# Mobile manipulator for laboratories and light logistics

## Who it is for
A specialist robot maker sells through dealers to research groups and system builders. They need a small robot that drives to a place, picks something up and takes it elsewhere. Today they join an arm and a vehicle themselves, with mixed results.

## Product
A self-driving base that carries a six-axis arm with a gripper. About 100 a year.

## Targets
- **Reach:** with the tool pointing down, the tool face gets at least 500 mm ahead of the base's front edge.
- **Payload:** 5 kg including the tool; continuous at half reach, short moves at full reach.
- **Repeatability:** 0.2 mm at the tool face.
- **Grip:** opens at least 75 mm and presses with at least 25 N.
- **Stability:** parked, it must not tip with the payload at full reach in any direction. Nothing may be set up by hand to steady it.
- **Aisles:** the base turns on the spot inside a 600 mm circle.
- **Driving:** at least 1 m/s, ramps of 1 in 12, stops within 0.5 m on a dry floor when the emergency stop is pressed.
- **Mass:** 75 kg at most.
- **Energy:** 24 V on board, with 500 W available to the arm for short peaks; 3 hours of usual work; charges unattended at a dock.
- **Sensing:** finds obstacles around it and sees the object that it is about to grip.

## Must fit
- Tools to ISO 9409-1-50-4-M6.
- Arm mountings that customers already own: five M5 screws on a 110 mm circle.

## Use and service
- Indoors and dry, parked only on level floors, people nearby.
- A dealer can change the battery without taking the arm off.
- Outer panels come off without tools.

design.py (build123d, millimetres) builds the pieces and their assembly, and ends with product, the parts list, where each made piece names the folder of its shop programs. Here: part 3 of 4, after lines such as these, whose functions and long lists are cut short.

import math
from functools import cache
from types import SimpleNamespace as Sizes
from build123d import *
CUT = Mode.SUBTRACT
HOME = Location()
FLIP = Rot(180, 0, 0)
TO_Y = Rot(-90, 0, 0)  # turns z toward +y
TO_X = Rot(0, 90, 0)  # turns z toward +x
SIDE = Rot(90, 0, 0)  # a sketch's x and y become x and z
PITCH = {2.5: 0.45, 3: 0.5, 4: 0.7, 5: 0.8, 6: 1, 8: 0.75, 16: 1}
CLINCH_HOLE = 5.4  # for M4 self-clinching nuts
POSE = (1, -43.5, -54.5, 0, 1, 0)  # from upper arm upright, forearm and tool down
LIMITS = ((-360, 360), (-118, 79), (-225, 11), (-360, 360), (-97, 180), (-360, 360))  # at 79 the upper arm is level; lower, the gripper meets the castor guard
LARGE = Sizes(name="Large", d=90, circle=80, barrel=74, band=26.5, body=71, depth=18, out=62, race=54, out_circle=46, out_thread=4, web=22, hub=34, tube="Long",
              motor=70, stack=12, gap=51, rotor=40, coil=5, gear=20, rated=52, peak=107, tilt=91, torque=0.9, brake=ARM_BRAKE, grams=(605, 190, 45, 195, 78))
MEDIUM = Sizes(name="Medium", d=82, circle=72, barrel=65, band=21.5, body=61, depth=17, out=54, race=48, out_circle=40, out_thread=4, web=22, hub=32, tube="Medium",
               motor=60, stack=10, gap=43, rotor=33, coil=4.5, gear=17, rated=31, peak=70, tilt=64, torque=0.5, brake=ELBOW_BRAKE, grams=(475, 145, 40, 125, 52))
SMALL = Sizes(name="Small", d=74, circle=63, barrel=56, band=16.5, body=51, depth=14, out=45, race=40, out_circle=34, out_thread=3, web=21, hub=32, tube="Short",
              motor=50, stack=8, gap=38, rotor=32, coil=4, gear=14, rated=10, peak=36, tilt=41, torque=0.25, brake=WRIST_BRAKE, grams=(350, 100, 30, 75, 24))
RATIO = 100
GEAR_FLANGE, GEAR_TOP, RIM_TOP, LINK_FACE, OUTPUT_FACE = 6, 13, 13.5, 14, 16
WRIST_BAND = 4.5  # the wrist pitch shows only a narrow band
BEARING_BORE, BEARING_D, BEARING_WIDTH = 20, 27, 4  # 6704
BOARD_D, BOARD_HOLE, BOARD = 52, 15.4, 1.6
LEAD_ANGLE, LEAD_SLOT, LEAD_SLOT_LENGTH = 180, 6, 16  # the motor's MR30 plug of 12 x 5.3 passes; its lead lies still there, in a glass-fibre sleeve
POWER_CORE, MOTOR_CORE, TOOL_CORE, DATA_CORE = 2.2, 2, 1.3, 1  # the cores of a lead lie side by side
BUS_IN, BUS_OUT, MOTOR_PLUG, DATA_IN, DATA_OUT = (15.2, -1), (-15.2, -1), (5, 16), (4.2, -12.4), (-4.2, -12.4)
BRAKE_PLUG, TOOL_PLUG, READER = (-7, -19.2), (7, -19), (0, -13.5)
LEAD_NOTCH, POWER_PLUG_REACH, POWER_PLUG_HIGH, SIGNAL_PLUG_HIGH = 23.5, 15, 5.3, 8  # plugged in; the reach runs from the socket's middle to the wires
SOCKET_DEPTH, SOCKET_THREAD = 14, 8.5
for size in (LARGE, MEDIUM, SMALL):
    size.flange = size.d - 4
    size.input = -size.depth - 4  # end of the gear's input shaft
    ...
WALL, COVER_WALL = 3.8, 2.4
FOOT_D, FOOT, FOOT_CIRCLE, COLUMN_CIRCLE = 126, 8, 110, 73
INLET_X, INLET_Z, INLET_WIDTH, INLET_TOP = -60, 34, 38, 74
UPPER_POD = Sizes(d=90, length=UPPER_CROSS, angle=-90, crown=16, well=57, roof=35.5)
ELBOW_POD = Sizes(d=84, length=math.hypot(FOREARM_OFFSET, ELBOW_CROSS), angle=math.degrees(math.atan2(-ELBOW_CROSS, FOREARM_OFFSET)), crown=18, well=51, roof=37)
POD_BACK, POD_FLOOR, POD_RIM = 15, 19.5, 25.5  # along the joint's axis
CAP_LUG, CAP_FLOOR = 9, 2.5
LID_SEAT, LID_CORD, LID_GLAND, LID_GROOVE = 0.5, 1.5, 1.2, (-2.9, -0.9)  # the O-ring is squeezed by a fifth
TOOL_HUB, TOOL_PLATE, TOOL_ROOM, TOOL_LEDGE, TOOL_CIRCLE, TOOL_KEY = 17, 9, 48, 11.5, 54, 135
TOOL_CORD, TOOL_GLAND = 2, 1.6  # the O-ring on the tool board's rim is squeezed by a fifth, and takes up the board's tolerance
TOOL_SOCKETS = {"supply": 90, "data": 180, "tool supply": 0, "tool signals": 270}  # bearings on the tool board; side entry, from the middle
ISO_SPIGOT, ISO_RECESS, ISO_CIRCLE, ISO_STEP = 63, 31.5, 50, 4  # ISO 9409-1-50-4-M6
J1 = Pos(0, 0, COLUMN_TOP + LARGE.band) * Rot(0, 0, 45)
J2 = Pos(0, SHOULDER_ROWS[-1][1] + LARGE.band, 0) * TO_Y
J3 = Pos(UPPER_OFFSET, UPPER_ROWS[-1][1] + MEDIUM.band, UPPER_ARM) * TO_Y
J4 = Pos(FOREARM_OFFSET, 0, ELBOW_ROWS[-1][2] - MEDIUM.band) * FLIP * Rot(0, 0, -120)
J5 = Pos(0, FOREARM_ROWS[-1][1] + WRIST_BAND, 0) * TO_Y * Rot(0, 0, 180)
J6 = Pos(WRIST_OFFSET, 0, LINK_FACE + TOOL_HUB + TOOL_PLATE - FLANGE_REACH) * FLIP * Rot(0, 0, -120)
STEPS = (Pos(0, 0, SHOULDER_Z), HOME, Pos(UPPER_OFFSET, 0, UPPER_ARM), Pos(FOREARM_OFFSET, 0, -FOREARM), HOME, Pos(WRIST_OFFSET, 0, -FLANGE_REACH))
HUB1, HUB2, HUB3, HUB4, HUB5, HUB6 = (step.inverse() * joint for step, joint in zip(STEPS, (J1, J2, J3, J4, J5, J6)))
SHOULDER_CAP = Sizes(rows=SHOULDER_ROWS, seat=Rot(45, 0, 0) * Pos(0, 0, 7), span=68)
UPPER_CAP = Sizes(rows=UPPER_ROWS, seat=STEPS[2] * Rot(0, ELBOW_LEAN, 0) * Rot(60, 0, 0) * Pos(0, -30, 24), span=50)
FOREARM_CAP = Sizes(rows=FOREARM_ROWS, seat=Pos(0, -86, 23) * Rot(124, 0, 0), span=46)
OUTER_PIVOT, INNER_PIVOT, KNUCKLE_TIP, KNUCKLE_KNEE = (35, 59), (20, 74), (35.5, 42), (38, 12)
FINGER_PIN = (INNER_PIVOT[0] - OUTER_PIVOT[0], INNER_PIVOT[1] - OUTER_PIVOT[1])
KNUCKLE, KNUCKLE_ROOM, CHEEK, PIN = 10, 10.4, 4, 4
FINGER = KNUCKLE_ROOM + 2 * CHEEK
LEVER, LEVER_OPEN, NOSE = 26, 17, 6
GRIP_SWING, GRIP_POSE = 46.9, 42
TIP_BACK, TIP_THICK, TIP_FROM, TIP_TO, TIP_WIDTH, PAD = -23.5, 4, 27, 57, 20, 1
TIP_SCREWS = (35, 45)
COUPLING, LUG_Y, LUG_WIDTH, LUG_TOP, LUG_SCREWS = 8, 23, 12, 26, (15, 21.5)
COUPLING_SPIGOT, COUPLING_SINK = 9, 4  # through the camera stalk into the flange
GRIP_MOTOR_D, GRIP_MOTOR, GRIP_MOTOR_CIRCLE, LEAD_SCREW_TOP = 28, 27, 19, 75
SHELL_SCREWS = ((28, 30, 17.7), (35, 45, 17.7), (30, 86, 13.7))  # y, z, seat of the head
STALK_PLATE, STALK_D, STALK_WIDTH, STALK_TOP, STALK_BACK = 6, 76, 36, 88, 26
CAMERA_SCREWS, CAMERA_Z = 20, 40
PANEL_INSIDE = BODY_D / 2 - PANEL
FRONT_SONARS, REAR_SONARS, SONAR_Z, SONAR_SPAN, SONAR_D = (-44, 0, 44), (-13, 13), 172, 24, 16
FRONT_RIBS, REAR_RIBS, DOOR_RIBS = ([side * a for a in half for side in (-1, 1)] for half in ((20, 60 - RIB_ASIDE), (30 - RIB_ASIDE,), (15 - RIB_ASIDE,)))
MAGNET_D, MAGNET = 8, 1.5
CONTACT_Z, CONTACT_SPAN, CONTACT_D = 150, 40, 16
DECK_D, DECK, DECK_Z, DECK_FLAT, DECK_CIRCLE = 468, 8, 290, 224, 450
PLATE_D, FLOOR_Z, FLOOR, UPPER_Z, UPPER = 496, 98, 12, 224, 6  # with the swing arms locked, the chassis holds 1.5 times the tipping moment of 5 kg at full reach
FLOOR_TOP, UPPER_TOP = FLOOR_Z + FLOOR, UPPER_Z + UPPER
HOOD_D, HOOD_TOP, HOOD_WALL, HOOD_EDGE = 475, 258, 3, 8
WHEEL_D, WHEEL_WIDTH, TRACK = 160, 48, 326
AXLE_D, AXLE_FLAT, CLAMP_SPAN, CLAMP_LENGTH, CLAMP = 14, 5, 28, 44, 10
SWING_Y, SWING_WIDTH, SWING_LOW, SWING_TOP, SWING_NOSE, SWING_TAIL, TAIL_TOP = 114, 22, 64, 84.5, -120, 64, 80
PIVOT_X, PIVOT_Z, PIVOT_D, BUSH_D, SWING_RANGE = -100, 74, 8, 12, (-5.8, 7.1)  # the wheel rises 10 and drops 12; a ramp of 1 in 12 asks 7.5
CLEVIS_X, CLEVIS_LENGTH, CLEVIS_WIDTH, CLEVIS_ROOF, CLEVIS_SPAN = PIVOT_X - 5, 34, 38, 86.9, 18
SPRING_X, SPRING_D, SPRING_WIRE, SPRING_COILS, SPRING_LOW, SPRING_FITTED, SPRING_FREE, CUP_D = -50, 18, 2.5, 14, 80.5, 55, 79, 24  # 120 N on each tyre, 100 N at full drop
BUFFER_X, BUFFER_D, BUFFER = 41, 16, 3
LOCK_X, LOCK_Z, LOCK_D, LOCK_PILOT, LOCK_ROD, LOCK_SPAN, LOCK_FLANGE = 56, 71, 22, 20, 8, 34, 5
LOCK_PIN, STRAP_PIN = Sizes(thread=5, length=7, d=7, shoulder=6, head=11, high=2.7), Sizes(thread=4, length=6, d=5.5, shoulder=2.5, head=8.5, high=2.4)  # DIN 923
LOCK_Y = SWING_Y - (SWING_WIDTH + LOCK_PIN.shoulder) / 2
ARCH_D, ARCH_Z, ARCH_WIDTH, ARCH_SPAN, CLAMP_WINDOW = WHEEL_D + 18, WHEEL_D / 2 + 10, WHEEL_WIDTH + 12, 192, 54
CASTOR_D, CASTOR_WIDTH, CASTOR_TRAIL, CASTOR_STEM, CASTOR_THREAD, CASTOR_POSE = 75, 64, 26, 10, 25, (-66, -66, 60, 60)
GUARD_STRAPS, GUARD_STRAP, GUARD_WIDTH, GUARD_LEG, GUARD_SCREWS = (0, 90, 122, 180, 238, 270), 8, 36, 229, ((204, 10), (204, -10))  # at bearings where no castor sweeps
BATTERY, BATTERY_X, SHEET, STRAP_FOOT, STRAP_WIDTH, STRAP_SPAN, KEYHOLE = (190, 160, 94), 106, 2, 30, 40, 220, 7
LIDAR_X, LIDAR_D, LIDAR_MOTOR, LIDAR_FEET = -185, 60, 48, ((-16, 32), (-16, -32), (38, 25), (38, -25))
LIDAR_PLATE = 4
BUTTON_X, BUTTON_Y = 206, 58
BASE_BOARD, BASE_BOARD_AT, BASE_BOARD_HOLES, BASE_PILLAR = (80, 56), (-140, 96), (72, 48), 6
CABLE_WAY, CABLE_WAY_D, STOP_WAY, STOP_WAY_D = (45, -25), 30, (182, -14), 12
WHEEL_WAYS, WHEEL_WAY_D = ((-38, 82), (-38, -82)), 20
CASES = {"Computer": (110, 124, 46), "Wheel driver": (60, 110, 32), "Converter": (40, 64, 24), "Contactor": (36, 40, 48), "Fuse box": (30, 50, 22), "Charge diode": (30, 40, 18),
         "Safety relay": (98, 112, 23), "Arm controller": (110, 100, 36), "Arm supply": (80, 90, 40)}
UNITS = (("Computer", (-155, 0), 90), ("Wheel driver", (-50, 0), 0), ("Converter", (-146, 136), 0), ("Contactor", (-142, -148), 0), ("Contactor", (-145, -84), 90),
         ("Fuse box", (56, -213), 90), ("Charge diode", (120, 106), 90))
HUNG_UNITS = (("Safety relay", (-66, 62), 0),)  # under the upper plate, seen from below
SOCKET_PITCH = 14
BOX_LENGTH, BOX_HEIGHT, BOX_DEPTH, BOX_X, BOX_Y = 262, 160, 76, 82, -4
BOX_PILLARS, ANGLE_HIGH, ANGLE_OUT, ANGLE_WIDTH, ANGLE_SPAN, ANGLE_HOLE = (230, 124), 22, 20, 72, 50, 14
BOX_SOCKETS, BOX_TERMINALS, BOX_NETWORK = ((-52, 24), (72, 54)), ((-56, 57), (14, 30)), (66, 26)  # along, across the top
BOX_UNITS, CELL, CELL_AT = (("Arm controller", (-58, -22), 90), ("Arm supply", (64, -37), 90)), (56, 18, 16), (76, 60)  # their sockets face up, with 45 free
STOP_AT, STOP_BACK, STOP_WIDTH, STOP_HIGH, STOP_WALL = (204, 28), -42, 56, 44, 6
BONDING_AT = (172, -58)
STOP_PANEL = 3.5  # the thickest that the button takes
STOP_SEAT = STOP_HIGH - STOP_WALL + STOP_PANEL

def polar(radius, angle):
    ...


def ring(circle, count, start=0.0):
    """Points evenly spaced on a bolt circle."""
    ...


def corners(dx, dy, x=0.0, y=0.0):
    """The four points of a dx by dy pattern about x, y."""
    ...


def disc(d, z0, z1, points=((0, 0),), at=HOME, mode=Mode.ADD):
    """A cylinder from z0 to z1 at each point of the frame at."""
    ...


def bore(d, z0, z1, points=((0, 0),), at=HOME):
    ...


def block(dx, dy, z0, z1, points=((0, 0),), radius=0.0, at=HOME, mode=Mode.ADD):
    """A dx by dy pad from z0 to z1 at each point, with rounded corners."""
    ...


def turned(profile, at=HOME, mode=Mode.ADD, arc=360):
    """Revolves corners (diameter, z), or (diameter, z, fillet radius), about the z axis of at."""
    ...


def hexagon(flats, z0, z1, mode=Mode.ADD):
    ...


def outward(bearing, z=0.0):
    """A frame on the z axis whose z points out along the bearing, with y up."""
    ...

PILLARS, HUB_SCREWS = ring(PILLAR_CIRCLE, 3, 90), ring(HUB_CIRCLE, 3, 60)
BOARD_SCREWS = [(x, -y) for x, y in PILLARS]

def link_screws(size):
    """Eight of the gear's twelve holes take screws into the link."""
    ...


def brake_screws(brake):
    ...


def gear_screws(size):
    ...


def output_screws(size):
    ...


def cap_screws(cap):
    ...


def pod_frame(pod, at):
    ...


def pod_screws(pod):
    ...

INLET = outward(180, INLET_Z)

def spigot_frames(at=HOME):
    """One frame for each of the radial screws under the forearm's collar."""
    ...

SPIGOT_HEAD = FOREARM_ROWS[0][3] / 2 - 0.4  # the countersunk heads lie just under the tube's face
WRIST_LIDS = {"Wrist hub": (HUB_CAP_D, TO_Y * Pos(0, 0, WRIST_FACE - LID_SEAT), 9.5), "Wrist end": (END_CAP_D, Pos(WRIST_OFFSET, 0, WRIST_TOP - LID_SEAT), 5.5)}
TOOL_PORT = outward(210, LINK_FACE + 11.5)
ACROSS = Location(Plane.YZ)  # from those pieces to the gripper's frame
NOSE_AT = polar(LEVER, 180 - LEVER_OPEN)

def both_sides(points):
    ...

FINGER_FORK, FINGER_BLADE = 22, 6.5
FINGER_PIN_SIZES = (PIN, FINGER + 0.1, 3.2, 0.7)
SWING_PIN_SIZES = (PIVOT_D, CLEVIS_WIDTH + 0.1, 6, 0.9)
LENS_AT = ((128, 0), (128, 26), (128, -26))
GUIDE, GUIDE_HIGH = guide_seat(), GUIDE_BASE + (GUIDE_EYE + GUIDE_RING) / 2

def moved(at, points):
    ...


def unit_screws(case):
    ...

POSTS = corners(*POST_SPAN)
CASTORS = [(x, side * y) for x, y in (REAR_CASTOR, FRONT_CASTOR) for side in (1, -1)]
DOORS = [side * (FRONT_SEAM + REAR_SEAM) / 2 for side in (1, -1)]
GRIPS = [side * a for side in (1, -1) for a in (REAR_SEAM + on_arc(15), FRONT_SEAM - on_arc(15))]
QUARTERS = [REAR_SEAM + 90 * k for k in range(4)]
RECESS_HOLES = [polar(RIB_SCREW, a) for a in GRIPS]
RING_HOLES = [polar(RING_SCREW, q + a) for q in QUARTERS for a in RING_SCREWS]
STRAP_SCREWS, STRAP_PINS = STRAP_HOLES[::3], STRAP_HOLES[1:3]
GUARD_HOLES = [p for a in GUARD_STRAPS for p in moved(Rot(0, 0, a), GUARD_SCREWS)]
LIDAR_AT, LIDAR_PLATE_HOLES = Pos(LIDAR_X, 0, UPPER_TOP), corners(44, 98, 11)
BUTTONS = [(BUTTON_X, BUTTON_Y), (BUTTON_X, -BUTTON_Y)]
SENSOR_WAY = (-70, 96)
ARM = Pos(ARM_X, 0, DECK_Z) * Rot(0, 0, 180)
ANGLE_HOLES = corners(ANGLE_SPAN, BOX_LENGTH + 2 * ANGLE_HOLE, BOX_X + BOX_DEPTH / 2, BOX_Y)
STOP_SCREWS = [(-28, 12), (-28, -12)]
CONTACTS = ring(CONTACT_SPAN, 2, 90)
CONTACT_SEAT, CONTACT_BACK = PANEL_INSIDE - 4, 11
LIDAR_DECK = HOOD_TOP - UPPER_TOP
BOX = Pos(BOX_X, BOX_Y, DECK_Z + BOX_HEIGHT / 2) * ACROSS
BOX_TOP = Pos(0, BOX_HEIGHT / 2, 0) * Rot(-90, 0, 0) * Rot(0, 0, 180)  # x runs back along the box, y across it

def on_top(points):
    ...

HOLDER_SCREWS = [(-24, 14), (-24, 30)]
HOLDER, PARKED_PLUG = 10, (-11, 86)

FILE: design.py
def make_pillar(thread, flats, length, stud):
    with BuildPart() as part:
        hexagon(flats, 0, length)
        bore(thread, max(length - 10, 1), length)
        disc(thread, -stud, 0) if stud else bore(thread, 0, 10)
    return part.part


def make_dowel(d, length):
    with BuildPart() as part:
        disc(d, 0, length)
        chamfer(part.edges().filter_by(GeomType.CIRCLE), 0.3)
    return part.part


def make_e_clip(groove, outer, thick):
    with BuildPart() as part:
        disc(outer, 0, thick)
        bore(groove, 0, thick)
        block(outer, 0.8 * groove, 0, thick, [(outer / 2, 0)], mode=CUT)
    return part.part


def make_clinch_nut():
    with BuildPart() as part:
        turned([(4, -0.9), (CLINCH_HOLE, -0.9), (CLINCH_HOLE, 0), (7.9, 0), (7.9, 2), (4, 2)])
    return part.part


# ---------------------------------------------------------------- where each copy stands, what holds it, and when it goes in
PLACES, BODIES, SCREWS, GROMMETS = {}, {"chassis": []}, {}, {}
JOINS, JOINTS, COUPLES, DRIVES, LOOPS, STOPS, SPRINGS, ORDER = [], [], [], [], [], [], [], []
UP, DOWN = (0, 0, 1), (0, 0, -1)


def spot(at, point=(0, 0, 0)):
    return [round(c, 4) for c in (at * Pos(point)).position]


def heading(at, way=UP):
    return [round(c, 6) for c in ((at * Pos(way)).position - at.position).normalized()]


def put(piece, at, body="chassis", **joins):
    """Places a copy and gives its name; joins are like press="Post-1"."""
    PLACES.setdefault(piece, []).append(at)
    name = f"{piece}-{len(PLACES[piece])}"
    BODIES.setdefault(body, []).append(name)
    JOINS.extend([name, other, how] for how, other in joins.items())
    return name


def bring(names, at=HOME, way=UP, travel=130):
    return {"put": [names] if isinstance(names, str) else list(names), "from": heading(at, way), "travel": travel}


def aside(name, first, steps, at=HOME, way=UP, travel=130):
    """A group that is built aside on its first copies, and then brought in."""
    return [{"group": name, "steps": [{"put": [first] if isinstance(first, str) else first}, *steps]}, bring("@" + name, at, way, travel)]


def screws(kind, d, length, at, points, z=0.0, body="chassis"):
    piece = f"{kind} screw {'' if kind == 'Tapping' else 'M'}{d}x{length}"
    SCREWS[piece] = (kind, d, length)
    return bring([put(piece, at * Pos(x, y, z), body) for x, y in points], at, UP, length + 10)


def grommets(d, wall, z, points, plate):
    piece = f"Grommet {d}x{wall}"
    GROMMETS[piece] = (d, wall)
    return bring([put(piece, Pos(x, y, z), snap=plate) for x, y in points], travel=30)


def hinge(name, on, moves, at, **more):
    JOINTS.append({"name": name, "type": "hinge", "on": on, "moves": moves, "at": spot(at), "axis": heading(at), **more})


def pinned(piece, sizes, at, body, cheek):
    """A pivot pin from +z, and its E-clip from the side."""
    _, grip, groove, _ = sizes
    clip_at = at * Rot(0, 0, 90) * Pos(0, 0, -grip) * FLIP
    return [bring(pin := put(piece, at, body, press=cheek), at, UP, grip + 5), bring(put(f"E-clip {groove}", clip_at, body, snap=pin), clip_at, (-1, 0, 0), 2 * groove)]


def bushed(piece, at, width, body, link):
    """A bush from each side of an eye, flush with its faces; it is sold oversize for an H7 bore."""
    return [bring(put(piece, side * Pos(0, 0, width / 2) * FLIP, body, press=link), side, UP, width) for side in (at, at * FLIP)]


def fit_wheel(name, side, floor):
    arm_body, wheel_body, rod_body = f"{name} swing arm", f"{name} wheel", f"{name} lock rod"
    at, axle = Pos(0, side * SWING_Y, 0), Pos(0, side * TRACK / 2, 0) * outward(90 * side, WHEEL_D / 2)
    pivot, seat = at * Pos(PIVOT_X, 0, PIVOT_Z), at * Pos(SPRING_X, 0, SPRING_LOW)
    lock_at, lock_pin = Pos(LOCK_X, side * LOCK_Y, FLOOR_TOP), at * Pos(LOCK_X, 0) * outward(-90 * side, LOCK_Z) * Pos(0, 0, SWING_WIDTH / 2)
    arch = Pos(0, side * TRACK / 2, FLOOR_TOP) * Rot(0, 0, 90 - 90 * side)
    arm, clevis, spring = put("Swing arm", at, arm_body), put("Clevis", at), put("Wheel spring", seat)
    motor = [put("Wheel stator", axle, arm_body), put("Wheel rotor", axle, wheel_body), put("Tyre", axle, wheel_body)]
    clamp, buffer = put("Axle clamp", at * Pos(0, 0, WHEEL_D / 2 + AXLE_FLAT), arm_body), put("Buffer", at * Pos(BUFFER_X, 0, FLOOR_Z), glue=floor)
    lock = [put("Lock cylinder", lock_at), put("Lock rod", lock_at, rod_body)]
    ORDER.extend([
        bring(put("Spring cup", at * Pos(SPRING_X, 0, FLOOR_Z), press=floor), way=DOWN, travel=50), bring([clevis, buffer], way=DOWN, travel=40),
        screws("Cap", 6, 20, at * Pos(CLEVIS_X, 0), ring(CLEVIS_SPAN, 2), FLOOR_TOP), bring(spring, way=DOWN, travel=60),
        *aside(arm_body, arm, [*bushed("Swing bush", pivot * SIDE, SWING_WIDTH, arm_body, arm), bring(motor), bring(clamp),
                               screws("Cap", 6, 25, at * FLIP, ring(CLAMP_SPAN, 2), -SWING_LOW - 2, arm_body)], way=DOWN, travel=70),
        *pinned("Swing pin", SWING_PIN_SIZES, pivot * outward(-90 * side) * Pos(0, 0, CLEVIS_WIDTH / 2), "chassis", clevis),
        bring(lock), screws("Cap", 5, 16, lock_at, ring(LOCK_SPAN, 2), LOCK_FLANGE), bring(put("Shoulder screw M5", lock_pin, arm_body), lock_pin, UP, 20),
        bring(put("Wheel arch", arch)), screws("Button", 4, 8, arch, ring(ARCH_SPAN, 2), COVER_WALL)])
    hinge(f"{name} swing", "chassis", arm_body, pivot * TO_Y, range=SWING_RANGE, holds_by="load")
    hinge(wheel_body, arm_body, wheel_body, Pos(axle.position) * SIDE)
    JOINTS.append({"name": rod_body, "type": "slide", "on": "chassis", "moves": rod_body, "at": spot(lock_at), "axis": DOWN,
                   "range": [round((LOCK_X - PIVOT_X) * math.sin(math.radians(end)), 1) for end in SWING_RANGE]})
    LOOPS.append({"between": [rod_body, arm_body], "type": "slot", "along": (1, 0, 0), "at": spot(lock_pin, (0, 0, LOCK_PIN.shoulder / 2)), "axis": heading(lock_pin)})
    STOPS.extend({"joint": f"{name} swing", "at": end, "between": [arm, stop]} for end, stop in zip(SWING_RANGE, (buffer, clevis)))
    SPRINGS.append({"copy": spring, "from": [arm_body, spot(seat)], "to": ["chassis", spot(seat, (0, 0, SPRING_FITTED))]})
    DRIVES.append({"joint": wheel_body, "by": motor[:2], "rated": 6, "peak": 16, "speed": 900, "brake": True})


def fit_units(units, at, z):
    steps = []
    for name, centre, turn in units:
        place = at * Pos(*centre, z) * Rot(0, 0, turn)
        steps += [bring(put(name, place), at), screws("Button", 4, 8, place, unit_screws(CASES[name]), 3)]
    return steps


def fit_panel(piece, bearing, ribs, sonars=()):
    sheet, steps = put(piece, Rot(0, 0, bearing)), []
    # ribs are solvent-bonded; sonars stick on foam tape and can be peeled off
    for name, z, bearings in (("Panel rib", FLOOR_TOP, ribs), ("Sonar", SONAR_Z, sonars)):
        steps += [bring(put(name, Rot(0, 0, bearing + a) * Pos(0, 0, z), glue=sheet), outward(bearing + a), DOWN, 30) for a in bearings]
    if piece == "Rear panel":
        back = outward(0, CONTACT_Z)
        steps += [bring(put("Contact block", Pos(0, 0, CONTACT_Z), glue=sheet), back, DOWN, 30),
                  bring([put("Charging contact", back * Pos(x, y, CONTACT_SEAT)) for x, y in CONTACTS], back),
                  screws("Cap", 4, 12, back * FLIP, CONTACTS, CONTACT_BACK - PANEL_INSIDE)]
    for a in ribs:
        edges = {"Floor plate-1": FLOOR_Z + FLOOR / 2, "Upper plate-1": UPPER_Z + MAGNET_D / 2}
        steps.append(bring([put("Magnet", outward(bearing + a, z) * Pos(0, 0, PLATE_D / 2), glue=sheet, magnet=plate) for plate, z in edges.items()], outward(bearing + a), DOWN, 30))
    ORDER.extend(aside(sheet.lower(), sheet, steps, outward(bearing)))


def fit_panels():
    """Magnets hold them to the edges of the steel plates. The doors pull off by their notches, which frees the edges of the end panels."""
    for door in DOORS:
        fit_panel("Side door", door, DOOR_RIBS)
    fit_panel("Front panel", 180, FRONT_RIBS, FRONT_SONARS)
    fit_panel("Rear panel", 0, REAR_RIBS, REAR_SONARS)


def fit_battery():
    at = Pos(BATTERY_X, 0, FLOOR_TOP)
    return [bring(put("Battery tray", at * Rot(0, 0, 90))), bring(put("Battery", at * Pos(0, 0, SHEET))), bring(put("Battery strap", at)),
            bring([put("Shoulder screw M4", at * Pos(x, y, SHEET)) for x, y in STRAP_PINS]), screws("Cap", 4, 12, at, STRAP_SCREWS, 2 * SHEET)]


def fit_hung_parts():
    """Lidar, base board and safety relay are screwed under the upper plate on the bench."""
    under, holes = Pos(*BASE_BOARD_AT, UPPER_Z) * FLIP, corners(*BASE_BOARD_HOLES)
    lidar_deck, carrier = LIDAR_AT * Pos(0, 0, LIDAR_DECK), LIDAR_AT * Pos(0, 0, -BASE_PILLAR - LIDAR_PLATE)
    lidar = [put("Lidar base", LIDAR_AT), put("Lidar turret", lidar_deck, "lidar turret"), put("Lidar pulley", lidar_deck * Pos(LIDAR_MOTOR, 0)), put("Lidar belt", lidar_deck)]
    hinge("lidar", "chassis", "lidar turret", lidar_deck)
    DRIVES.append({"joint": "lidar", "by": lidar[:2], "rated": 0.004, "peak": 0.01, "speed": 2500})
    return [*aside("lidar", put("Lidar plate", carrier), [bring([put("Pillar M3x6", carrier * Pos(x, y, LIDAR_PLATE)) for x, y in LIDAR_FEET]),
                                                          bring(lidar), screws("Cap", 3, 8, LIDAR_AT, LIDAR_FEET, 4)], way=DOWN),
            screws("Countersunk", 4, 12, carrier * FLIP, LIDAR_PLATE_HOLES), bring([put("Pillar M3x6", under * Pos(p)) for p in holes], under),
            bring(put("Base board", under * Pos(0, 0, BASE_PILLAR)), under), screws("Button", 3, 6, under, holes, BASE_PILLAR + BOARD), *fit_units(HUNG_UNITS, FLIP, -UPPER_Z)]


def fit_chassis():
    floor, upper, deck = put("Floor plate", Pos(0, 0, FLOOR_Z)), put("Upper plate", Pos(0, 0, UPPER_Z)), put("Deck", Pos(0, 0, DECK_Z))
    ORDER.extend([{"put": [floor]}, grommets(WHEEL_WAY_D, FLOOR, FLOOR_Z, WHEEL_WAYS, floor),
                  bring([put("Frame post", Pos(x, y, FLOOR_TOP)) for x, y in POSTS]), screws("Cap", 6, 20, FLIP, POSTS, -FLOOR_Z)])
    fit_wheel("left", -1, floor)
    fit_wheel("right", 1, floor)
    for k, (centre, turn) in enumerate(zip(CASTORS, CASTOR_POSE), 1):
        at = Pos(centre) * Rot(0, 0, turn)
        axle = at * Pos(CASTOR_TRAIL, 0, CASTOR_D / 2) * SIDE
        ORDER.extend([bring([put("Castor stem", at), put("Castor fork", at, f"castor {k}"), put("Castor wheels", axle, f"castor wheels {k}")], way=DOWN, travel=40),
                      bring(put("Lock nut M10", at * Pos(0, 0, FLOOR_TOP)), travel=20)])
        hinge(f"castor {k}", "chassis", f"castor {k}", at)
        hinge(f"castor wheels {k}", f"castor {k}", f"castor wheels {k}", axle)
    ORDER.extend([*fit_units(UNITS, HOME, FLOOR_TOP), *fit_battery(),
                  *[bring(put("Trim quarter", Rot(0, 0, q)), outward(q + 45), travel=40) for q in QUARTERS], screws("Tapping", 2.9, 19, HOME, RING_HOLES, FLOOR_TOP),
                  bring([put("Grip recess", Rot(0, 0, a) * Pos(0, 0, FLOOR_TOP)) for a in GRIPS]), screws("Tapping", 2.9, 19, FLIP, RECESS_HOLES, -FLOOR_Z),
                  bring(put("Castor guard", HOME), way=DOWN, travel=80), screws("Cap", 5, 16, FLIP, GUARD_HOLES, GUARD_STRAP - FLOOR_Z)])
    ORDER.extend(aside("upper plate", upper, [grommets(CABLE_WAY_D, UPPER, UPPER_Z, [CABLE_WAY, SENSOR_WAY], upper), *fit_hung_parts(),
                                              bring([put("Rim quarter", Rot(0, 0, q)) for q in QUARTERS]), screws("Tapping", 2.9, 13, FLIP, RING_HOLES, -UPPER_Z)]))
    ORDER.append(screws("Tapping", 2.9, 13, HOME, RECESS_HOLES, UPPER_TOP))
    ORDER.extend(aside("hood", put("Hood", Pos(0, 0, UPPER_TOP)), [
        bring([put("Panel button", Pos(x, y, HOOD_TOP)) for x, y in BUTTONS]), bring([put("Panel nut", Pos(x, y, HOOD_TOP - HOOD_WALL) * FLIP) for x, y in BUTTONS], way=DOWN)]))
    ORDER.extend([bring([put("Deck post", Pos(x, y, UPPER_TOP)) for x, y in POSTS]), bring(deck), screws("Countersunk", 6, 16, HOME, POSTS, DECK_Z),
                  grommets(CABLE_WAY_D, DECK, DECK_Z - DECK, [CABLE_WAY], deck), grommets(STOP_WAY_D, DECK, DECK_Z - DECK, [STOP_WAY], deck)])


def fit_cartridge(name, size, at, parent, child, band=None):
    """Builds a joint aside and screws it into its link."""
    number = int(name[1]) - 1
    out = at * Rot(0, 0, POSE[number])
    band, kind, rotor_body = band or size.band, size.name, f"{name} rotor"
    housing_name = put("Wrist housing" if band == WRIST_BAND else f"{kind} housing", at, parent)
    gear = [put(f"{kind} gear case", at, parent), put(f"{kind} gear output", out, child), put(f"{kind} gear input", at, rotor_body)]
    shaft = put(f"{kind} shaft", at, rotor_body)
    rotor = put(f"{kind} rotor", at * Pos(0, 0, size.rotor_end), rotor_body, glue=shaft)
    stator = [put(f"{kind} stator", at * Pos(0, 0, size.stack_end), parent, glue=housing_name), put(f"{kind} windings", at * Pos(0, 0, size.stack_end), parent)]
    seat, back, board_at = at * Pos(0, 0, size.shoulder - BEARING_WIDTH), at * Pos(0, 0, size.back), at * Pos(0, 0, size.board)
    board = put("Drive board", board_at * FLIP, parent)
    bearing = [put("Bearing outer ring", seat, parent, glue=housing_name), put("Bearing inner ring", seat, rotor_body, press=shaft)]
    steps = [
        bring(stator, at),
        *aside(f"{name} gear", gear, [
            bring(put(f"{kind} O-ring", at * Pos(0, 0, -0.4), parent), at, DOWN), bring(shaft, at, DOWN),
            screws("Cap", 2.5, size.stack + 8, at * FLIP, HUB_SCREWS, -size.rotor_end, rotor_body), bring(rotor, at, DOWN), bring(bearing, at, DOWN),
            bring(put("Dowel 3x16" if child == "tool" else "Dowel 3x8", out * Pos(size.out_circle / 2, 0, OUTPUT_FACE - 4), child, press=gear[1]), at)], at),
        screws("Cap", 3, 10, at, gear_screws(size), GEAR_FLANGE, parent),
        bring([put(size.brake.name, back, parent), put(f"{size.brake.name} disc", back, rotor_body)], at, DOWN),
        screws("Cap", 2.5, 8, back * FLIP, moved(FLIP, brake_screws(size.brake)), 3, parent),
        bring(put("Encoder ring", board_at * Pos(0, 0, 2.5), rotor_body, glue=shaft), at, DOWN),
        bring([put(f"Pillar M2.5x{size.pillar}", back * Pos(x, y) * FLIP, parent) for x, y in PILLARS], at, DOWN),
        *aside(f"{name} board", board, [bring(put("Encoder reader", board_at * FLIP * Pos(READER) * FLIP, parent, solder=board), at)], at, DOWN),
        screws("Cap", 2.5, 6, board_at * FLIP, BOARD_SCREWS, BOARD, parent),
        bring(put(f"{size.tube} cable tube", at, child, press=gear[1]), at)]
    ORDER.extend([*aside(name, housing_name, steps, at, travel=80), screws("Cap", 3, round(GEAR_FLANGE + band + SOCKET_THREAD - 1), at, link_screws(size), GEAR_FLANGE, parent)])
    hinge(name, parent, child, at, range=[limit - POSE[number] for limit in LIMITS[number]])
    hinge(rotor_body, parent, rotor_body, at)
    COUPLES.append({"follows": rotor_body, "drive": name, "ratio": -RATIO, "between": [gear[2], gear[1]], "unit": True})
    DRIVES.append({"joint": name, "by": [stator[0], rotor], "rated": size.rated, "peak": size.peak, "speed": 180, "brake": True})


def fit_link(piece, at, size, hub_at, body):
    link = put(piece, at, body)
    ORDER.extend([bring(link, hub_at, UP, 16), screws("Cap", size.out_thread, 12, hub_at, output_screws(size), size.web, body)])
    return link


def fit_cap(piece, at, cap, body):
    ORDER.extend([bring(put(piece, at * cap.seat, body), at * cap.seat, UP, 30), screws("Cap", 3, 8, at * cap.seat, cap_screws(cap), CAP_FLOOR, body)])


def fit_cover(piece, at, pod, body):
    at = pod_frame(pod, at)
    ORDER.extend([bring(put(piece, at * Pos(0, 0, POD_RIM), body), at), screws("Tapping", 2.9, 13, at * FLIP, pod_screws(pod), -POD_BACK, body)])


LINK1 = ARM * STEPS[0] * Rot(0, 0, POSE[0])
LINK2 = LINK1 * STEPS[1] * Rot(0, POSE[1], 0)
LINK3 = LINK2 * STEPS[2] * Rot(0, POSE[2], 0)
LINK4 = LINK3 * STEPS[3] * Rot(0, 0, -POSE[3])
LINK5 = LINK4 * STEPS[4] * Rot(0, POSE[4], 0)
LINK6 = LINK5 * STEPS[5] * Rot(0, 0, -POSE[5])
GRIPPER = LINK6 * Pos(0, 0, -STALK_PLATE) * FLIP

def fit_arm():
    inlet = ARM * INLET * Pos(0, 0, -INLET_X - 1)
    ORDER.extend(aside("arm base", put("Column", ARM), [bring(put("Foot", ARM), way=DOWN), screws("Countersunk", 5, 16, ARM * FLIP, ring(COLUMN_CIRCLE, 6, 30)),
                                                        bring(put("Socket M16", inlet), inlet)]))
    ORDER.extend([screws("Countersunk", 5, 16, ARM, ring(FOOT_CIRCLE, 5), FOOT), bring(put("Plug M16", inlet), inlet, UP, 20)])
    fit_cartridge("J1", LARGE, ARM * J1, "chassis", "shoulder")
    fit_link("Shoulder", LINK1, LARGE, LINK1 * HUB1, "shoulder")
    fit_cartridge("J2", LARGE, LINK1 * J2, "shoulder", "upper arm")
    fit_cap("Shoulder cap", LINK1, SHOULDER_CAP, "shoulder")
    fit_link("Upper arm", LINK2, LARGE, LINK2 * HUB2, "upper arm")
    fit_cover("Upper arm cover", LINK2 * HUB2, UPPER_POD, "upper arm")
    fit_cartridge("J3", MEDIUM, LINK2 * J3, "upper arm", "elbow")
    fit_cap("Upper arm cap", LINK2, UPPER_CAP, "upper arm")
    elbow = fit_link("Elbow", LINK3, MEDIUM, LINK3 * HUB3, "elbow")
    fit_cartridge("J4", MEDIUM, LINK3 * J4, "elbow", "forearm")
    fit_cover("Elbow cover", LINK3 * HUB3, ELBOW_POD, "elbow")
    fit_link("Forearm flange", LINK4 * HUB4, MEDIUM, LINK4 * HUB4, "forearm")
    forearm = put("Forearm", LINK4, "forearm")
    ORDER.extend([bring(forearm, LINK4 * HUB4), *[screws("Countersunk", 4, 12, at, [(0, 0)], SPIGOT_HEAD, "forearm") for at in spigot_frames(LINK4 * HUB4)],
                  {"put": [put("Forearm collar", LINK4 * HUB4 * Pos(0, 0, LINK_FACE), "forearm", press=forearm)], "in_place": "opened"}])
    fit_cartridge("J5", SMALL, LINK4 * J5, "forearm", "wrist", WRIST_BAND)
    fit_cap("Forearm cap", LINK4, FOREARM_CAP, "forearm")
    wrist = fit_link("Wrist", LINK5, SMALL, LINK5 * HUB5, "wrist")
    fit_cartridge("J6", SMALL, LINK5 * J6, "wrist", "tool")
    for name, (_, seat, _) in WRIST_LIDS.items():
        lid = put(f"{name} cap", LINK5 * seat, "wrist")
        seal = put(f"{name} O-ring", LINK5 * seat * Pos(0, 0, sum(LID_GROOVE) / 2), "wrist", press=wrist)
        JOINS.append([lid, seal, "press"])
        ORDER.extend(aside(name.lower(), lid, [{"put": [seal], "in_place": "opened"}], LINK5 * seat, UP, 20))
    at = LINK6 * HUB6
    port = at * TOOL_PORT * Pos(0, 0, SMALL.d / 2)
    fit_link("Tool hub", at, SMALL, at, "tool")
    flange = put("Tool flange", LINK6, "tool")
    ORDER.extend([bring(put("Socket M8", port, "tool"), port), bring(put("Tool board", at * Pos(0, 0, LINK_FACE + TOOL_LEDGE) * Rot(0, 0, -TOOL_KEY), "tool"), at),
                  bring(put("Tool board O-ring", at * Pos(0, 0, LINK_FACE + TOOL_LEDGE + BOARD + TOOL_GLAND / 2), "tool"), at), bring(flange, at),
                  screws("Cap", 3, 12, LINK6 * FLIP, ring(TOOL_CIRCLE, 8, 22.5), -3.5, "tool"),
                  bring(put("Dowel 6x20", LINK6 * Pos(ISO_CIRCLE / 2, 0, -12), "tool", press=flange), at), bring(put("Plug M8", port, "tool"), port)])
    stalk = put("Camera stalk", LINK6, "tool")
    ORDER.extend(aside("camera", stalk, [
        bring([put("Camera", LINK6, "tool"), *[put("Camera lens", LINK6 * Pos(p), "tool") for p in LENS_AT]], LINK6 * TO_X),
        screws("Cap", 3, 12, LINK6 * ACROSS * Rot(0, 180, 0), both_sides([(CAMERA_SCREWS / 2, CAMERA_Z)]), 8 - STALK_TOP, "tool"),
        bring([put("Stalk sleeve", LINK6 * Pos(x, y, -STALK_PLATE), "tool", glue=stalk) for x, y in ring(ISO_CIRCLE, 4, 45)], LINK6, DOWN, 20),
        bring(put("Camera repeater", LINK6 * Pos(57.5, 0, STALK_BACK), "tool", glue=stalk), LINK6)], at))
    ORDER.append(bring(put("Lead guide", LINK3 * GUIDE, "elbow", glue=elbow), LINK3 * GUIDE, UP, 20))


def nut_height(closed):
    return OUTER_PIVOT[1] + LEVER * math.sin(math.radians(LEVER_OPEN - closed))


GRIP_TRAVEL = [nut_height(angle) - nut_height(GRIP_POSE) for angle in (GRIP_SWING, 0)]


def fit_gripper():
    coupling, motor_at = put("Gripper coupling", GRIPPER, "tool"), GRIPPER * Pos(0, 0, COUPLING)
    motor = [put("Gripper motor", motor_at, "tool"), put("Gripper screw", motor_at, "gripper screw")]
    nut = put("Gripper nut", GRIPPER * Pos(0, 0, nut_height(GRIP_POSE)) * ACROSS, "gripper nut")
    sides = {"left": GRIPPER * ACROSS, "right": GRIPPER * Rot(0, 0, 180) * ACROSS}
    plates, knuckles, pins = [], [], []
    for name, at in sides.items():
        outer, inner = (at * Pos(pivot) * Rot(0, 0, GRIP_POSE) for pivot in (OUTER_PIVOT, INNER_PIVOT))
        finger = outer * Pos(KNUCKLE_TIP) * Rot(0, 0, -GRIP_POSE)
        outer_body, inner_body, finger_body = (f"{name} {part}" for part in ("outer knuckle", "inner knuckle", "finger"))
        tip_at = finger * Pos(TIP_BACK, 0) * Rot(0, -90, 0)
        fork, tip = put("Finger", finger, finger_body), put("Fingertip", tip_at, finger_body)
        plates.append([bring(put("Gripper plate", at * Pos(0, 0, KNUCKLE_ROOM / 2), "tool"), at), screws("Button", 3, 8, at, both_sides([(LUG_Y, z) for z in LUG_SCREWS]), FINGER / 2, "tool")])
        for piece, pivot, turn, body in (("Outer knuckle", outer, 0, outer_body), ("Inner knuckle", inner, math.degrees(math.atan2(*KNUCKLE_TIP[::-1])), inner_body)):
            link = put(piece, pivot * Rot(0, 0, turn), body)
            bushes = [step for eye in (pivot, pivot * Pos(KNUCKLE_TIP)) for step in bushed("Knuckle bush", eye, KNUCKLE, body, link)]
            knuckles += aside(body, link, bushes, sides["right"])
        pins += aside(finger_body, fork, [
            bring(tip, tip_at), screws("Countersunk", 3, 10, finger * TO_X, [(0, y) for y in TIP_SCREWS], TIP_BACK + FINGER_BLADE, finger_body),
            bring(put("Finger pad", tip_at * Pos(0, 0, TIP_THICK), finger_body, glue=tip), tip_at)], at, (0, 1, 0), 40)
        heads_up = HOME if name == "left" else Rot(0, 180, 0)
        for places, body, cheek in (((at * Pos(OUTER_PIVOT), at * Pos(INNER_PIVOT)), "tool", "Gripper plate-1"), ((finger, finger * Pos(FINGER_PIN)), finger_body, fork)):
            for place in places:
                pins += pinned("Finger pin", FINGER_PIN_SIZES, place * heads_up * Pos(0, 0, FINGER / 2), body, cheek)
        hinge(outer_body, "tool", outer_body, outer)
        hinge(inner_body, "tool", inner_body, inner)
        hinge(finger_body, outer_body, finger_body, finger)
        LOOPS.extend([{"between": [finger_body, inner_body], "at": spot(finger, FINGER_PIN), "axis": heading(at)},
                      {"between": ["gripper nut", outer_body], "type": "slot", "along": heading(at, (1, 0, 0)), "at": spot(outer, NOSE_AT), "axis": heading(at)}])
    ORDER.extend(aside("gripper", coupling, [bring(motor, GRIPPER), screws("Cap", 3, 18, GRIPPER * FLIP, ring(GRIP_MOTOR_CIRCLE, 2), COUPLING_SPIGOT - COUPLING_SINK, "tool"),
                                             bring(nut, GRIPPER), *plates[0], *knuckles, *plates[1], *pins], GRIPPER))
    ORDER.append(screws("Cap", 6, 22, GRIPPER, ring(ISO_CIRCLE, 4, 45), COUPLING, "tool"))
    for at in sides.values():
        ORDER.append(bring(put("Gripper shell", at * ACROSS.inverse(), "tool"), at))
        ORDER.extend(screws("Cap", 3, math.floor(row[2] - KNUCKLE_ROOM / 2), at, both_sides([row]), row[2], "tool") for row in SHELL_SCREWS)
    hinge("gripper screw", "tool", "gripper screw", GRIPPER * FLIP)
    JOINTS.append({"name": "grip", "type": "slide", "on": "tool", "moves": "gripper nut", "at": spot(GRIPPER), "axis": heading(GRIPPER), "range": GRIP_TRAVEL})
    COUPLES.append({"follows": "gripper screw", "drive": "grip", "ratio": 360 / PITCH[6], "between": [motor[1], nut]})
    DRIVES.append({"joint": "grip", "by": motor, "rated": 140, "peak": 310, "speed": 25})  # 0.09 and 0.2 N m, of which a quarter passes the screw


def fit_deck():
    top, steps = BOX * BOX_TOP, []
    back, case = put("Box back", BOX), put("Box case", BOX)
    for name, centre, turn in BOX_UNITS:
        at, ears = BOX * Pos(centre) * Rot(0, 0, turn), unit_screws(CASES[name])
        steps += [bring(put(name, at * Pos(0, 0, SHEET)), BOX), screws("Button", 4, 12, at * FLIP, ears), bring([put("Lock nut M4", at * Pos(x, y, SHEET + 3)) for x, y in ears], BOX)]
    steps += [bring(put("Backup cell", BOX * Pos(*CELL_AT, SHEET), glue=back), BOX), bring([put("Socket M16", top * Pos(p)) for p in on_top(BOX_SOCKETS)], top),
              bring([put("Panel nut", top * Pos(*p, -SHEET) * FLIP) for p in on_top(BOX_SOCKETS)], top, DOWN, 8),
              bring([put("Terminal block", top * Pos(p), snap=back) for p in on_top(BOX_TERMINALS)], top),
              bring(put("Network socket", top * Pos(on_top([BOX_NETWORK])[0]), snap=back), top),
              bring([put("Pillar M4x72", BOX * Pos(x, y, SHEET)) for x, y in corners(*BOX_PILLARS)], BOX), screws("Button", 4, 8, BOX * FLIP, corners(*BOX_PILLARS))]
    feet = [Pos(BOX_X + BOX_DEPTH / 2, BOX_Y, DECK_Z) * Rot(0, 0, turn) * Pos(BOX_LENGTH / 2, 0) for turn in (90, -90)]
    holes = both_sides([(ANGLE_SPAN / 2, ANGLE_HOLE)])
    steps += aside("box case", case, [bring([put("Clinch nut M4", at * ACROSS * Pos(x, y, -SHEET) * FLIP, press=case) for x, y in holes], at * ACROSS, DOWN, 20) for at in feet], BOX)
    steps.append(screws("Button", 4, 8, BOX, corners(*BOX_PILLARS), BOX_DEPTH))
    for at in feet:
        steps += [bring(put("Box foot", at), at * ACROSS), screws("Button", 4, 8, at * ACROSS, holes, SHEET)]
    ORDER.extend([*aside("control box", back, steps), screws("Button", 4, 10, HOME, ANGLE_HOLES, DECK_Z + SHEET), screws("Button", 4, 8, HOME, [BONDING_AT], DECK_Z),
                  bring([put("Plug M16", top * Pos(p)) for p in on_top(BOX_SOCKETS)], travel=20), bring(put("USB hub", top * Pos(112, BOX_DEPTH / 2), glue=back), travel=20)])
    at = Pos(*STOP_AT, DECK_Z)
    button, side = at * Pos(0, 0, STOP_SEAT), at * Pos(0, STOP_WIDTH / 2 + HOLDER, 0) * SIDE
    head, holder = put("Stop button", button), put("Plug holder", side)
    ORDER.extend([*aside("stop button", put("Stop bracket", at), [
        bring(holder, side, DOWN), screws("Tapping", 2.9, 13, side, HOLDER_SCREWS, HOLDER + STOP_WALL),
        # the contact block locks on the head by its own bayonet, not by a press fit
        bring(put("Stop contacts", button, press=head), TO_X), bring(put("Panel nut", button * Pos(0, 0, -STOP_PANEL) * FLIP), TO_X), bring(head, travel=19)]),
        screws("Button", 4, 12, at, STOP_SCREWS, STOP_WALL), bring(put("Service plug", side * Pos(PARKED_PLUG), snap=holder), side, UP, 16)])


# ---------------------------------------------------------------- cables
def cable(d, finish, *runs):
    """runs are (body, frame, points); the cable passes each inner point along the mean of the ways to it and from it."""
    points = [(body, Vector(spot(at, p))) for body, at, path in runs for p in path]
    ways = [(b[1] - a[1]).normalized() for a, b in zip(points, points[1:])]
    ways = [ways[0], *[(a + b).normalized() for a, b in zip(ways, ways[1:])], ways[-1]]
    return {"d": d, "finish": finish, "through": [[body, list(p), [round(c, 3) for c in way]] for (body, p), way in zip(points, ways)]}


def arm_cables():
    links = (("chassis", ARM), ("shoulder", LINK1), ("upper arm", LINK2), ("elbow", LINK3), ("forearm", LINK4), ("wrist", LINK5), ("tool", LINK6))
    joints = ((LARGE, J1), (LARGE, J2), (MEDIUM, J3), (MEDIUM, J4), (SMALL, J5), (SMALL, J6))
    ways = ([(0, -3, -80), (0, -16, -48), (0, -22, -30)],
            [(0, 100, 12), (0, 99.5, 56), (0, 94, 98), (0, 70, 112), (0, 25, 122), (6, 2, 164), (22, -10, 212), (42, -28, 250)],
            [(-6, 76, 6), (-16, 78, 0), (-10, 78, -14), (8, 80, -12), (16, 81, 4), (2, 79, 17), (-14, 75, 9), (-8, 73, -10), (12, 73, -18), (39, 73, -46), (68, 67, -82), (77, 42, -82)],
            [(0, -6, 146), (0, -44, 119), (0, -69, 80), (-4, -82, 40)],
            [(9, 17, 0), (36, 16, 6), (50, 12, 17)])
    flat, upright = BOARD + POWER_PLUG_HIGH / 2, BOARD + SIGNAL_PLUG_HIGH

    def power(x, y):
        """Out of a flat plug, whose wires are soldered on at a right angle."""
        return [(x, y - POWER_PLUG_REACH, flat), (0.9 * x, y - POWER_PLUG_REACH + 1, flat + 6)]

    def signal(x, y):
        return [(x, y, upright), (0.9 * x, 0.85 * y, upright + 3)]

    def tool_socket(name):
        """Through the middle of the tool board, and outward into a socket."""
        return [(*polar(radius, TOOL_SOCKETS[name] - TOOL_KEY), LINK_FACE + TOOL_LEDGE + z) for radius, z in ((3, 0), (5.5, 3.6), (10, 4))]

    cables = []
    for k, (size, joint) in enumerate(joints):
        (parent, link), (child, next_link) = links[k], links[k + 1]
        at = link * joint
        board = at * Pos(0, 0, size.board) * FLIP
        if k < len(ways):
            after, next_joint = joints[k + 1]
            next_board = next_link * next_joint * Pos(0, 0, after.board) * FLIP
            leads = [(d, colour, shift, start, [(child, next_link * Pos(shift, 0), ways[k]), (child, next_board, end[::-1])])
                     for d, colour, shift, start, end in ((POWER_CORE, "red", -1.5, power(*BUS_OUT), power(*BUS_IN)), (DATA_CORE, "grey", 1.5, signal(*DATA_OUT), signal(*DATA_IN)))]
        else:
            leads = [(TOOL_CORE, "red", 1.5, signal(*TOOL_PLUG), [(child, at, tool_socket("supply"))]), (DATA_CORE, "grey", -1.5, signal(*DATA_OUT), [(child, at, tool_socket("data"))])]
        for d, colour, shift, start, rest in leads:
            cables.append(cable(d, f"{colour} plastic", (parent, board, [*start, (0.45 * start[0][0], 0.45 * start[0][1], upright + 6), (shift, 0, upright - 2), (shift, 0, 0)]),
                                (child, at, [(shift, 0, OUTPUT_FACE - 6), (shift, 0, size.web - 1)]), *rest))
        windings, notch = polar(size.lead, LEAD_ANGLE), -LEAD_NOTCH
        cables += [cable(MOTOR_CORE, "blue plastic", (parent, at, [(*windings, size.stack_end - size.coil), (*windings, size.back)]),
                         (parent, board, [(notch, 0, -6), (notch, 0, 1), (notch + 1, 6, 8), (-18, 14, 6), (MOTOR_PLUG[0] - POWER_PLUG_REACH, MOTOR_PLUG[1], flat)])),
                   cable(DATA_CORE, "black plastic", (parent, board, [(notch + 1, -5, size.brake.length - size.pillar), (notch - 1.5, -1.5, -1.5), (notch - 1.5, -1.5, 3), (notch + 1, -7, 9),
                                                                     (-15, -14, upright + 4), *signal(*BRAKE_PLUG)[::-1]]))]
    port = LINK6 * HUB6 * TOOL_PORT
    first = ARM * J1 * Pos(0, 0, LARGE.board) * FLIP
    for d, colour, radius, end in ((POWER_CORE, "red", 30, power(*BUS_IN)), (DATA_CORE, "grey", 26, signal(*DATA_IN))):
        cables.append(cable(d, f"{colour} plastic", ("chassis", ARM * INLET, [(0, 0, -INLET_X - 7), (0, 0, -INLET_X - 17)]),
                            ("chassis", ARM, [(*polar(radius, 210 + 60 * k), INLET_Z + 2 * k) for k in range(8)]), ("chassis", first, end[::-1])))
    return cables + [
        *[cable(DATA_CORE, "black plastic", ("tool", port, [(0, -1.5, 31), (1, -1.5, 24), (4.4, -2.2, 16.4), (2, -0.8, 9)]), ("tool", LINK6 * HUB6, tool_socket(name)))
          for name in ("tool supply", "tool signals")],
        cable(4, "black rubber", ("tool", port, [(0, 0, 57), (0, 5, 68), (0, 20, 72)]), ("tool", GRIPPER, [(0, 55, 31), (0, 44, 31), (0, 14, 31)])),
        cable(3, "black rubber", ("tool", LINK6, [(66, 14, 38), (72, 22, 40), (82, 26, 40), (STALK_TOP, 26, 40)])),
        cable(4.5, "black rubber", ("tool", LINK6, [(124, 0, 66), (118, 2, 92), (90, 4, 112), (67, 6, 160), (22, 8, 230)]),
              ("elbow", LINK3, [(144, 8, -145)]), ("elbow", LINK3 * GUIDE, [(0, 0, GUIDE_HIGH)]), ("elbow", LINK3, [(62, -44, -82), (10, -20, -62), (-26, 30, -58)]),
              ("upper arm", LINK2, [(84, 70, 205), (84, 104, 150), (34, 120, 100), (-14, 120, 40)]),
              ("chassis", HOME, [(-23, -105, 540), (12, -96, 490), (44, -70, 456)]),
              # the spare length hangs in an open loop along the box's front
              ("chassis", HOME, [(68, -30, 424), (76, 32, 376), (76, 52, 330), (76, 20, 302), (76, -56, 302), (76, -90, 328), (70, -104, 374), (52, -100, 418), (58, -112, 444), (80, -116, 456),
                                 (BOX_X + 4, -116, 458)]))]


def chassis_cables():
    """Fixed wiring: diameter, colour and way."""
    x, y = CABLE_WAY

    def down(dx, dy):
        return [(x + dx, y + dy, z) for z in (305, 260, 226)]

    def socket_of(dx, dy):
        """Up into a socket of the base board, which hangs face down."""
        return [(BASE_BOARD_AT[0] + dx, BASE_BOARD_AT[1] - dy, z) for z in (196, 209)]

    def into(unit, side, row, copy=0):
        dx, _, dz = CASES[unit]
        return [spot(PLACES[unit][copy], (side * (dx / 2 - 6), SOCKET_PITCH * row, z)) for z in (dz + 12, dz - 3)]

    def out_of(*terminal):
        return into(*terminal)[::-1]

    def computer(row):
        dx, _, dz = CASES["Computer"]
        return [spot(PLACES["Computer"][0], (dx / 2 + out, SOCKET_PITCH * row, dz / 2)) for out in (20, -3)]

    runs = [
        # battery to fuse box; its two large fuses through both contactors; on to the wheel driver, and the minus bar to it and to the box's lead
        (5, "red", [(160, -80, 186), (158, -104, 186), (128, -168, 184), (88, -208, 172), *into("Fuse box", -1, -1)]),
        (5, "black", [(130, -80, 186), (126, -100, 186), (92, -124, 190), (76, -176, 180), *into("Fuse box", 1, -1)]),
        (5, "red", [*out_of("Fuse box", -1, 1), (10, -216, 174), (-60, -200, 186), (-108, -174, 190), *into("Contactor", 1, -1)]),
        (5, "red", [*out_of("Contactor", -1, 1), (-156, -115, 189), *into("Contactor", -1, 1, 1)]),
        (5, "red", [*out_of("Contactor", 1, -1, 1), (-104, -58, 188), *into("Wheel driver", -1, -3)]),
        (5, "black", [*out_of("Fuse box", 1, 1), (36, -196, 178), (20, -160, 190), (-4, -100, 184), (-22, -58, 174), *into("Wheel driver", 1, -3)]),
        (4, "black", [*out_of("Wheel driver", -1, -2), (-108, -38, 186), (-144, -60, 188), *into("Contactor", 1, 1, 1)]),
        # 5 A fuse and minus to the converter, and on to computer and base board
        (4, "red", [*out_of("Fuse box", 1, 0), (58, -184, 190), (70, -130, 210), (78, -80, 215), (76, 30, 215), (30, 90, 213), (-60, 124, 194), (-112, 124, 168), *into("Converter", 1, -1)]),
        (4, "black", [*out_of("Converter", -1, -1), (-164, 106, 160), (-168, 90, 144), *computer(1)]),
        (3, "black", [*out_of("Converter", -1, 0), (-168, 120, 174), *socket_of(-34, -10)]),
        # 3 A fuse and minus to the safety relay, and on to the box's lead; the relay to each contactor's coil and mirror contact, to the quick stop and to the base board
        (3, "red", [*out_of("Fuse box", -1, 0), (44, -204, 186), (14, -160, 196), (-10, -120, 182), *into("Safety relay", 1, 3)]),
        (2, "red", [*out_of("Safety relay", -1, 0), (-126, -66, 180), *into("Contactor", 1, 0, 1)]),
        (3, "grey", [*out_of("Safety relay", -1, 3), (-120, -118, 180), *into("Contactor", 1, 1)]),
        (3, "grey", [*out_of("Safety relay", -1, 2), (-127, -93, 180), *into("Contactor", -1, 0, 1)]),
        (3, "grey", [*out_of("Safety relay", 1, -3), *into("Wheel driver", 1, -1)]),
        (2.5, "grey", [*out_of("Safety relay", -1, -3), (-110, 0, 178), (-118, 100, 180), *socket_of(18, -23)]),
        # computer to base board and lidar; base board to wheel driver
        (4, "grey", [*computer(2)[::-1], (-180, 92, 152), *socket_of(-34, 10)]),
        (3, "black", [*computer(0)[::-1], (-152, 88, 150), (-146, 66, 170), (-130, 14, 190), (-128, 0, 216), (-128, 0, UPPER_TOP)]),
        (3, "grey", [*out_of("Wheel driver", -1, 3), (-90, 64, 176), (-140, 112, 178), *socket_of(-18, -23)]),
        # up to the deck: the box's supply, its network lead, and the camera's hub
        (8, "black", [(136, 68, 478), (124, 58, 492), (92, 44, 484), (62, 30, 420), (50, -10, 345), *down(0, 6), (42, -44, 214), (24, -92, 212), (-10, -110, 176), (-70, -86, 172),
                      (-120, -76, 192), *into("Contactor", 1, 0, 1)]),
        (5, "black", [(108, 62, 462), (102, 52, 474), (72, 24, 466), (48, 0, 400), *down(-7, -1), (28, -21, 214), (-30, 20, 206), (-86, 76, 166), (-108, 94, 140), *computer(-2)]),
        (4, "black", [(110, -130, 460), (96, -140, 466), (72, -130, 478), (30, -110, 470), (12, -90, 410), (24, -54, 340), *down(-1, -7), (24, -30, 215), (-6, -4, 208), (-76, 66, 166), (-98, 88, 140), *computer(-3)]),
        # box to the arm's foot, with its spare length looped beside the box; the I/O loom, coiled on the box and down its side
        (8, "black", [(106, -56, 478), (104, -72, 504), (96, -112, 508), (76, -132, 482), (64, -120, 430), (62, -120, 380), (66, -124, 335), (54, -118, 302), (38, -120, 326), (44, -110, 372),
                      (56, -84, 372), (58, -76, 330), (40, -76, 298), (16, -50, 300), (8, -8, 320), (-18, 0, 324)]),
        (6, "black", [(112, 30, 464), (104, 16, 482), (92, -30, 484), (96, -92, 486), (124, -96, 494), (120, -48, 500), (126, 8, 486), (134, 30, 478), (112, 46, 480), (98, 22, 490),
                      (112, -12, 496), (112, -14, 464)]),
        (4, "black", [(112, -4, 464), (98, -30, 476), (72, -70, 462), (55, -95, 434), (40, -115, 444), (25, -130, 436), (30, -122, 414), (45, -106, 396), (55, -108, 417), (50, -112, 440),
                      (72, -100, 468), (116, -80, 478), (139, -76, 464)]),
        # stop button: the red pair to the box, the black four-core lead to the safety relay
        (3, "red", [(139, -30, 464), (146, 0, 474), (166, 40, 454), (170, 36, 380), (178, -4, 340), (186, 6, 312), (198, 19, 308)]),
        (3, "red", [(139, -40, 464), (150, -8, 476), (170, 32, 450), (174, 28, 380), (184, -8, 340), (194, 4, 314), (202, 19, 312)]),
        (4, "black", [(204, 19, 304), (198, -2, 310), (184, -14, 302), (182, -14, 280), (150, -18, 264), (66, -26, 270), *down(7, -3)[1:], (44, -50, 214), (8, -62, 212), (-2, -62, 188),
                      (-12, -62, 178), *into("Safety relay", 1, 0)]),
        # hub to the start button's lamp; the parked service lead; the box's bonding lead to the deck
        (4, "black", [(154, -116, 458), (170, -96, 450), (186, -40, 400), (222, 4, 356), (230, 30, 320), (229, 32, 284), (216, 48, 268), (206, 58, 261)]),
        (4, "black", [(118, 40, 464), (148, 46, 468), (170, 56, 446), (188, 30, 404), (192, 40, 378)]),
        (5, "white", [(158, 54, 386), (167, 30, 402), (168, -31, 420), (170, -98, 417), (170, -120, 386), (170, -104, 342), (170, -83, 314), (*BONDING_AT, DECK_Z + 3)]),
        # power button to the battery's switch input; start button to the base board and to the safety relay's reset
        (2.5, "grey", [(BUTTON_X - 6.5, -BUTTON_Y, 240), (150, -44, 240), (70, -22, 240), (x + 8, y + 4, 228), (72, -28, 214), (110, -40, 212), (124, -44, 206)]),
        (2.5, "grey", [(BUTTON_X - 6.5, BUTTON_Y, 240), (150, 70, 240), (-46, 94, 242), (*SENSOR_WAY, 228), (-76, 96, 196), (-92, 96, 188), *socket_of(34, 0)]),
        (2.5, "grey", [(BUTTON_X - 6.5, BUTTON_Y, 244), (150, 66, 244), (-20, 85, 245), (-50, 88, 244), (-68, 90, 228), (-60, 70, 196), (-30, -14, 178), *into("Safety relay", 1, -2)]),
        # the diode to the battery's charge port
        (4, "red", [*out_of("Charge diode", -1, 1), (106, 96, 174), (106, 80, 186)])]
    # charging contacts to the diode; the locks' minus from the wheel driver's brake outputs, and their plus from the quick stop's contact; sonars to the base board
    runs += [(3, "grey", [(234, 0, CONTACT_Z + side * CONTACT_SPAN / 2), (220, 14, 150 + side * 14), (210, 70, 150 + side * 4), (190, 102 + side * 6, 152), (150, 106 + side * 9, 154),
                          *into("Charge diode", side, -1)]) for side in (1, -1)]
    runs += [(3, "grey", [*out_of("Wheel driver", -1, side), (-56, side * 50, 170), (0, side * 94, 176), (LOCK_X - LOCK_D / 2 - 1, side * LOCK_Y, 184)]) for side in (1, -1)]
    runs += [(2, "red", [*out_of("Safety relay", 1, -3), *way, (LOCK_X - LOCK_D / 2 - 1, side * LOCK_Y, 188)])
             for side, way in ((1, [(-18, -4, 176), (6, 90, 184)]), (-1, [(-10, -28, 176), (4, -56, 176), (6, -90, 184)]))]
    runs += [(2.5, "grey", [(*polar(PANEL_INSIDE - 16, 180 + a), SONAR_Z), (*polar(204, 180 + a), 174), (-168 + 12 * k, 70, 180), *socket_of(12 * k - 24, 23)]) for k, a in enumerate(FRONT_SONARS)]
    runs += [(2.5, "grey", [(*polar(PANEL_INSIDE - 16, a), SONAR_Z), (*polar(218, a), 200), (194, 52 + 4 * k, 217), (120, 52 + 4 * k, 220), (0, 52 + 4 * k, 218), (-90, 62 + 4 * k, 186),
                            *socket_of(12 * k + 12, 23)]) for k, a in enumerate(REAR_SONARS)]
    wheels = [cable(6, "black rubber", (f"{name} swing arm", HOME, [(0, side * (SWING_Y - SWING_WIDTH / 2), 80), (-2, side * 84, 72), (-22, side * 74, 66)]),
                    ("chassis", HOME, [(*way, FLOOR_Z - 6), (*way, FLOOR_TOP + 8), (-34, side * 74, 158), (-30, side * 50, 176), *into("Wheel driver", 1, 2 * side)]))
              for name, side, way in zip(("right", "left"), (1, -1), WHEEL_WAYS)]
    return wheels + [cable(d, f"{colour} plastic", ("chassis", HOME, path)) for d, colour, path in runs]


def box_cables():
    """From the connectors in the box's top down to the sockets of its two units, and from the backup cell to the arm's socket."""
    arm, inlet = BOX_SOCKETS

    def under(along, across, depth):
        return [(along, BOX_HEIGHT / 2 - down, across) for down in (depth, 16)]

    cables = [cable(1.5, f"{colour} plastic", ("chassis", BOX, [(CELL_AT[0] - CELL[0] / 2, CELL_AT[1] + dy, 10), (-30, 54 + dy, 14), *under(*arm, 6)[::-1]])) for colour, dy in (("red", 3), ("black", -3))]
    for d, colour, start, unit, row in ((4, "red", under(*inlet, 6), "Arm supply", -1), (4, "red", under(*arm, 6), "Arm supply", 1), (2, "red", under(*inlet, 6), "Arm controller", -2),
                                        (4, "grey", under(*BOX_NETWORK, 1), "Arm controller", -1), (3, "grey", under(*BOX_TERMINALS[1], 1), "Arm controller", 0),
                                        (2, "grey", under(*arm, 6), "Arm controller", 1), (3, "grey", under(*BOX_TERMINALS[0], 1), "Arm controller", 2)):
        dx, _, dz = CASES[unit]
        cables.append(cable(d, f"{colour} plastic", ("chassis", BOX, start), ("chassis", PLACES[unit][0], [(dx / 2 + out, SOCKET_PITCH * row, dz / 2) for out in (10, -3)])))
    return cables


def copies(piece, shape):
    return [at * shape for at in PLACES[piece]]


def thread(d, start, end, male=False, pitch=None):
    return {"male": male, "d": d, "pitch": pitch or PITCH[d], "from": start, "to": end}


def threads(d, points, z0, z1):
    return [thread(d, (x, y, z0), (x, y, z1)) for x, y in points]


def made(material, finish, *names, **more):
    return {name: {"folder": name.lower().replace(" ", "_"), "material": material, "finish": finish, **more} for name in names}


def bought(name, material, finish, grams, **more):
    return {"bought": name, "material": material, "finish": finish, "grams": grams, **more}
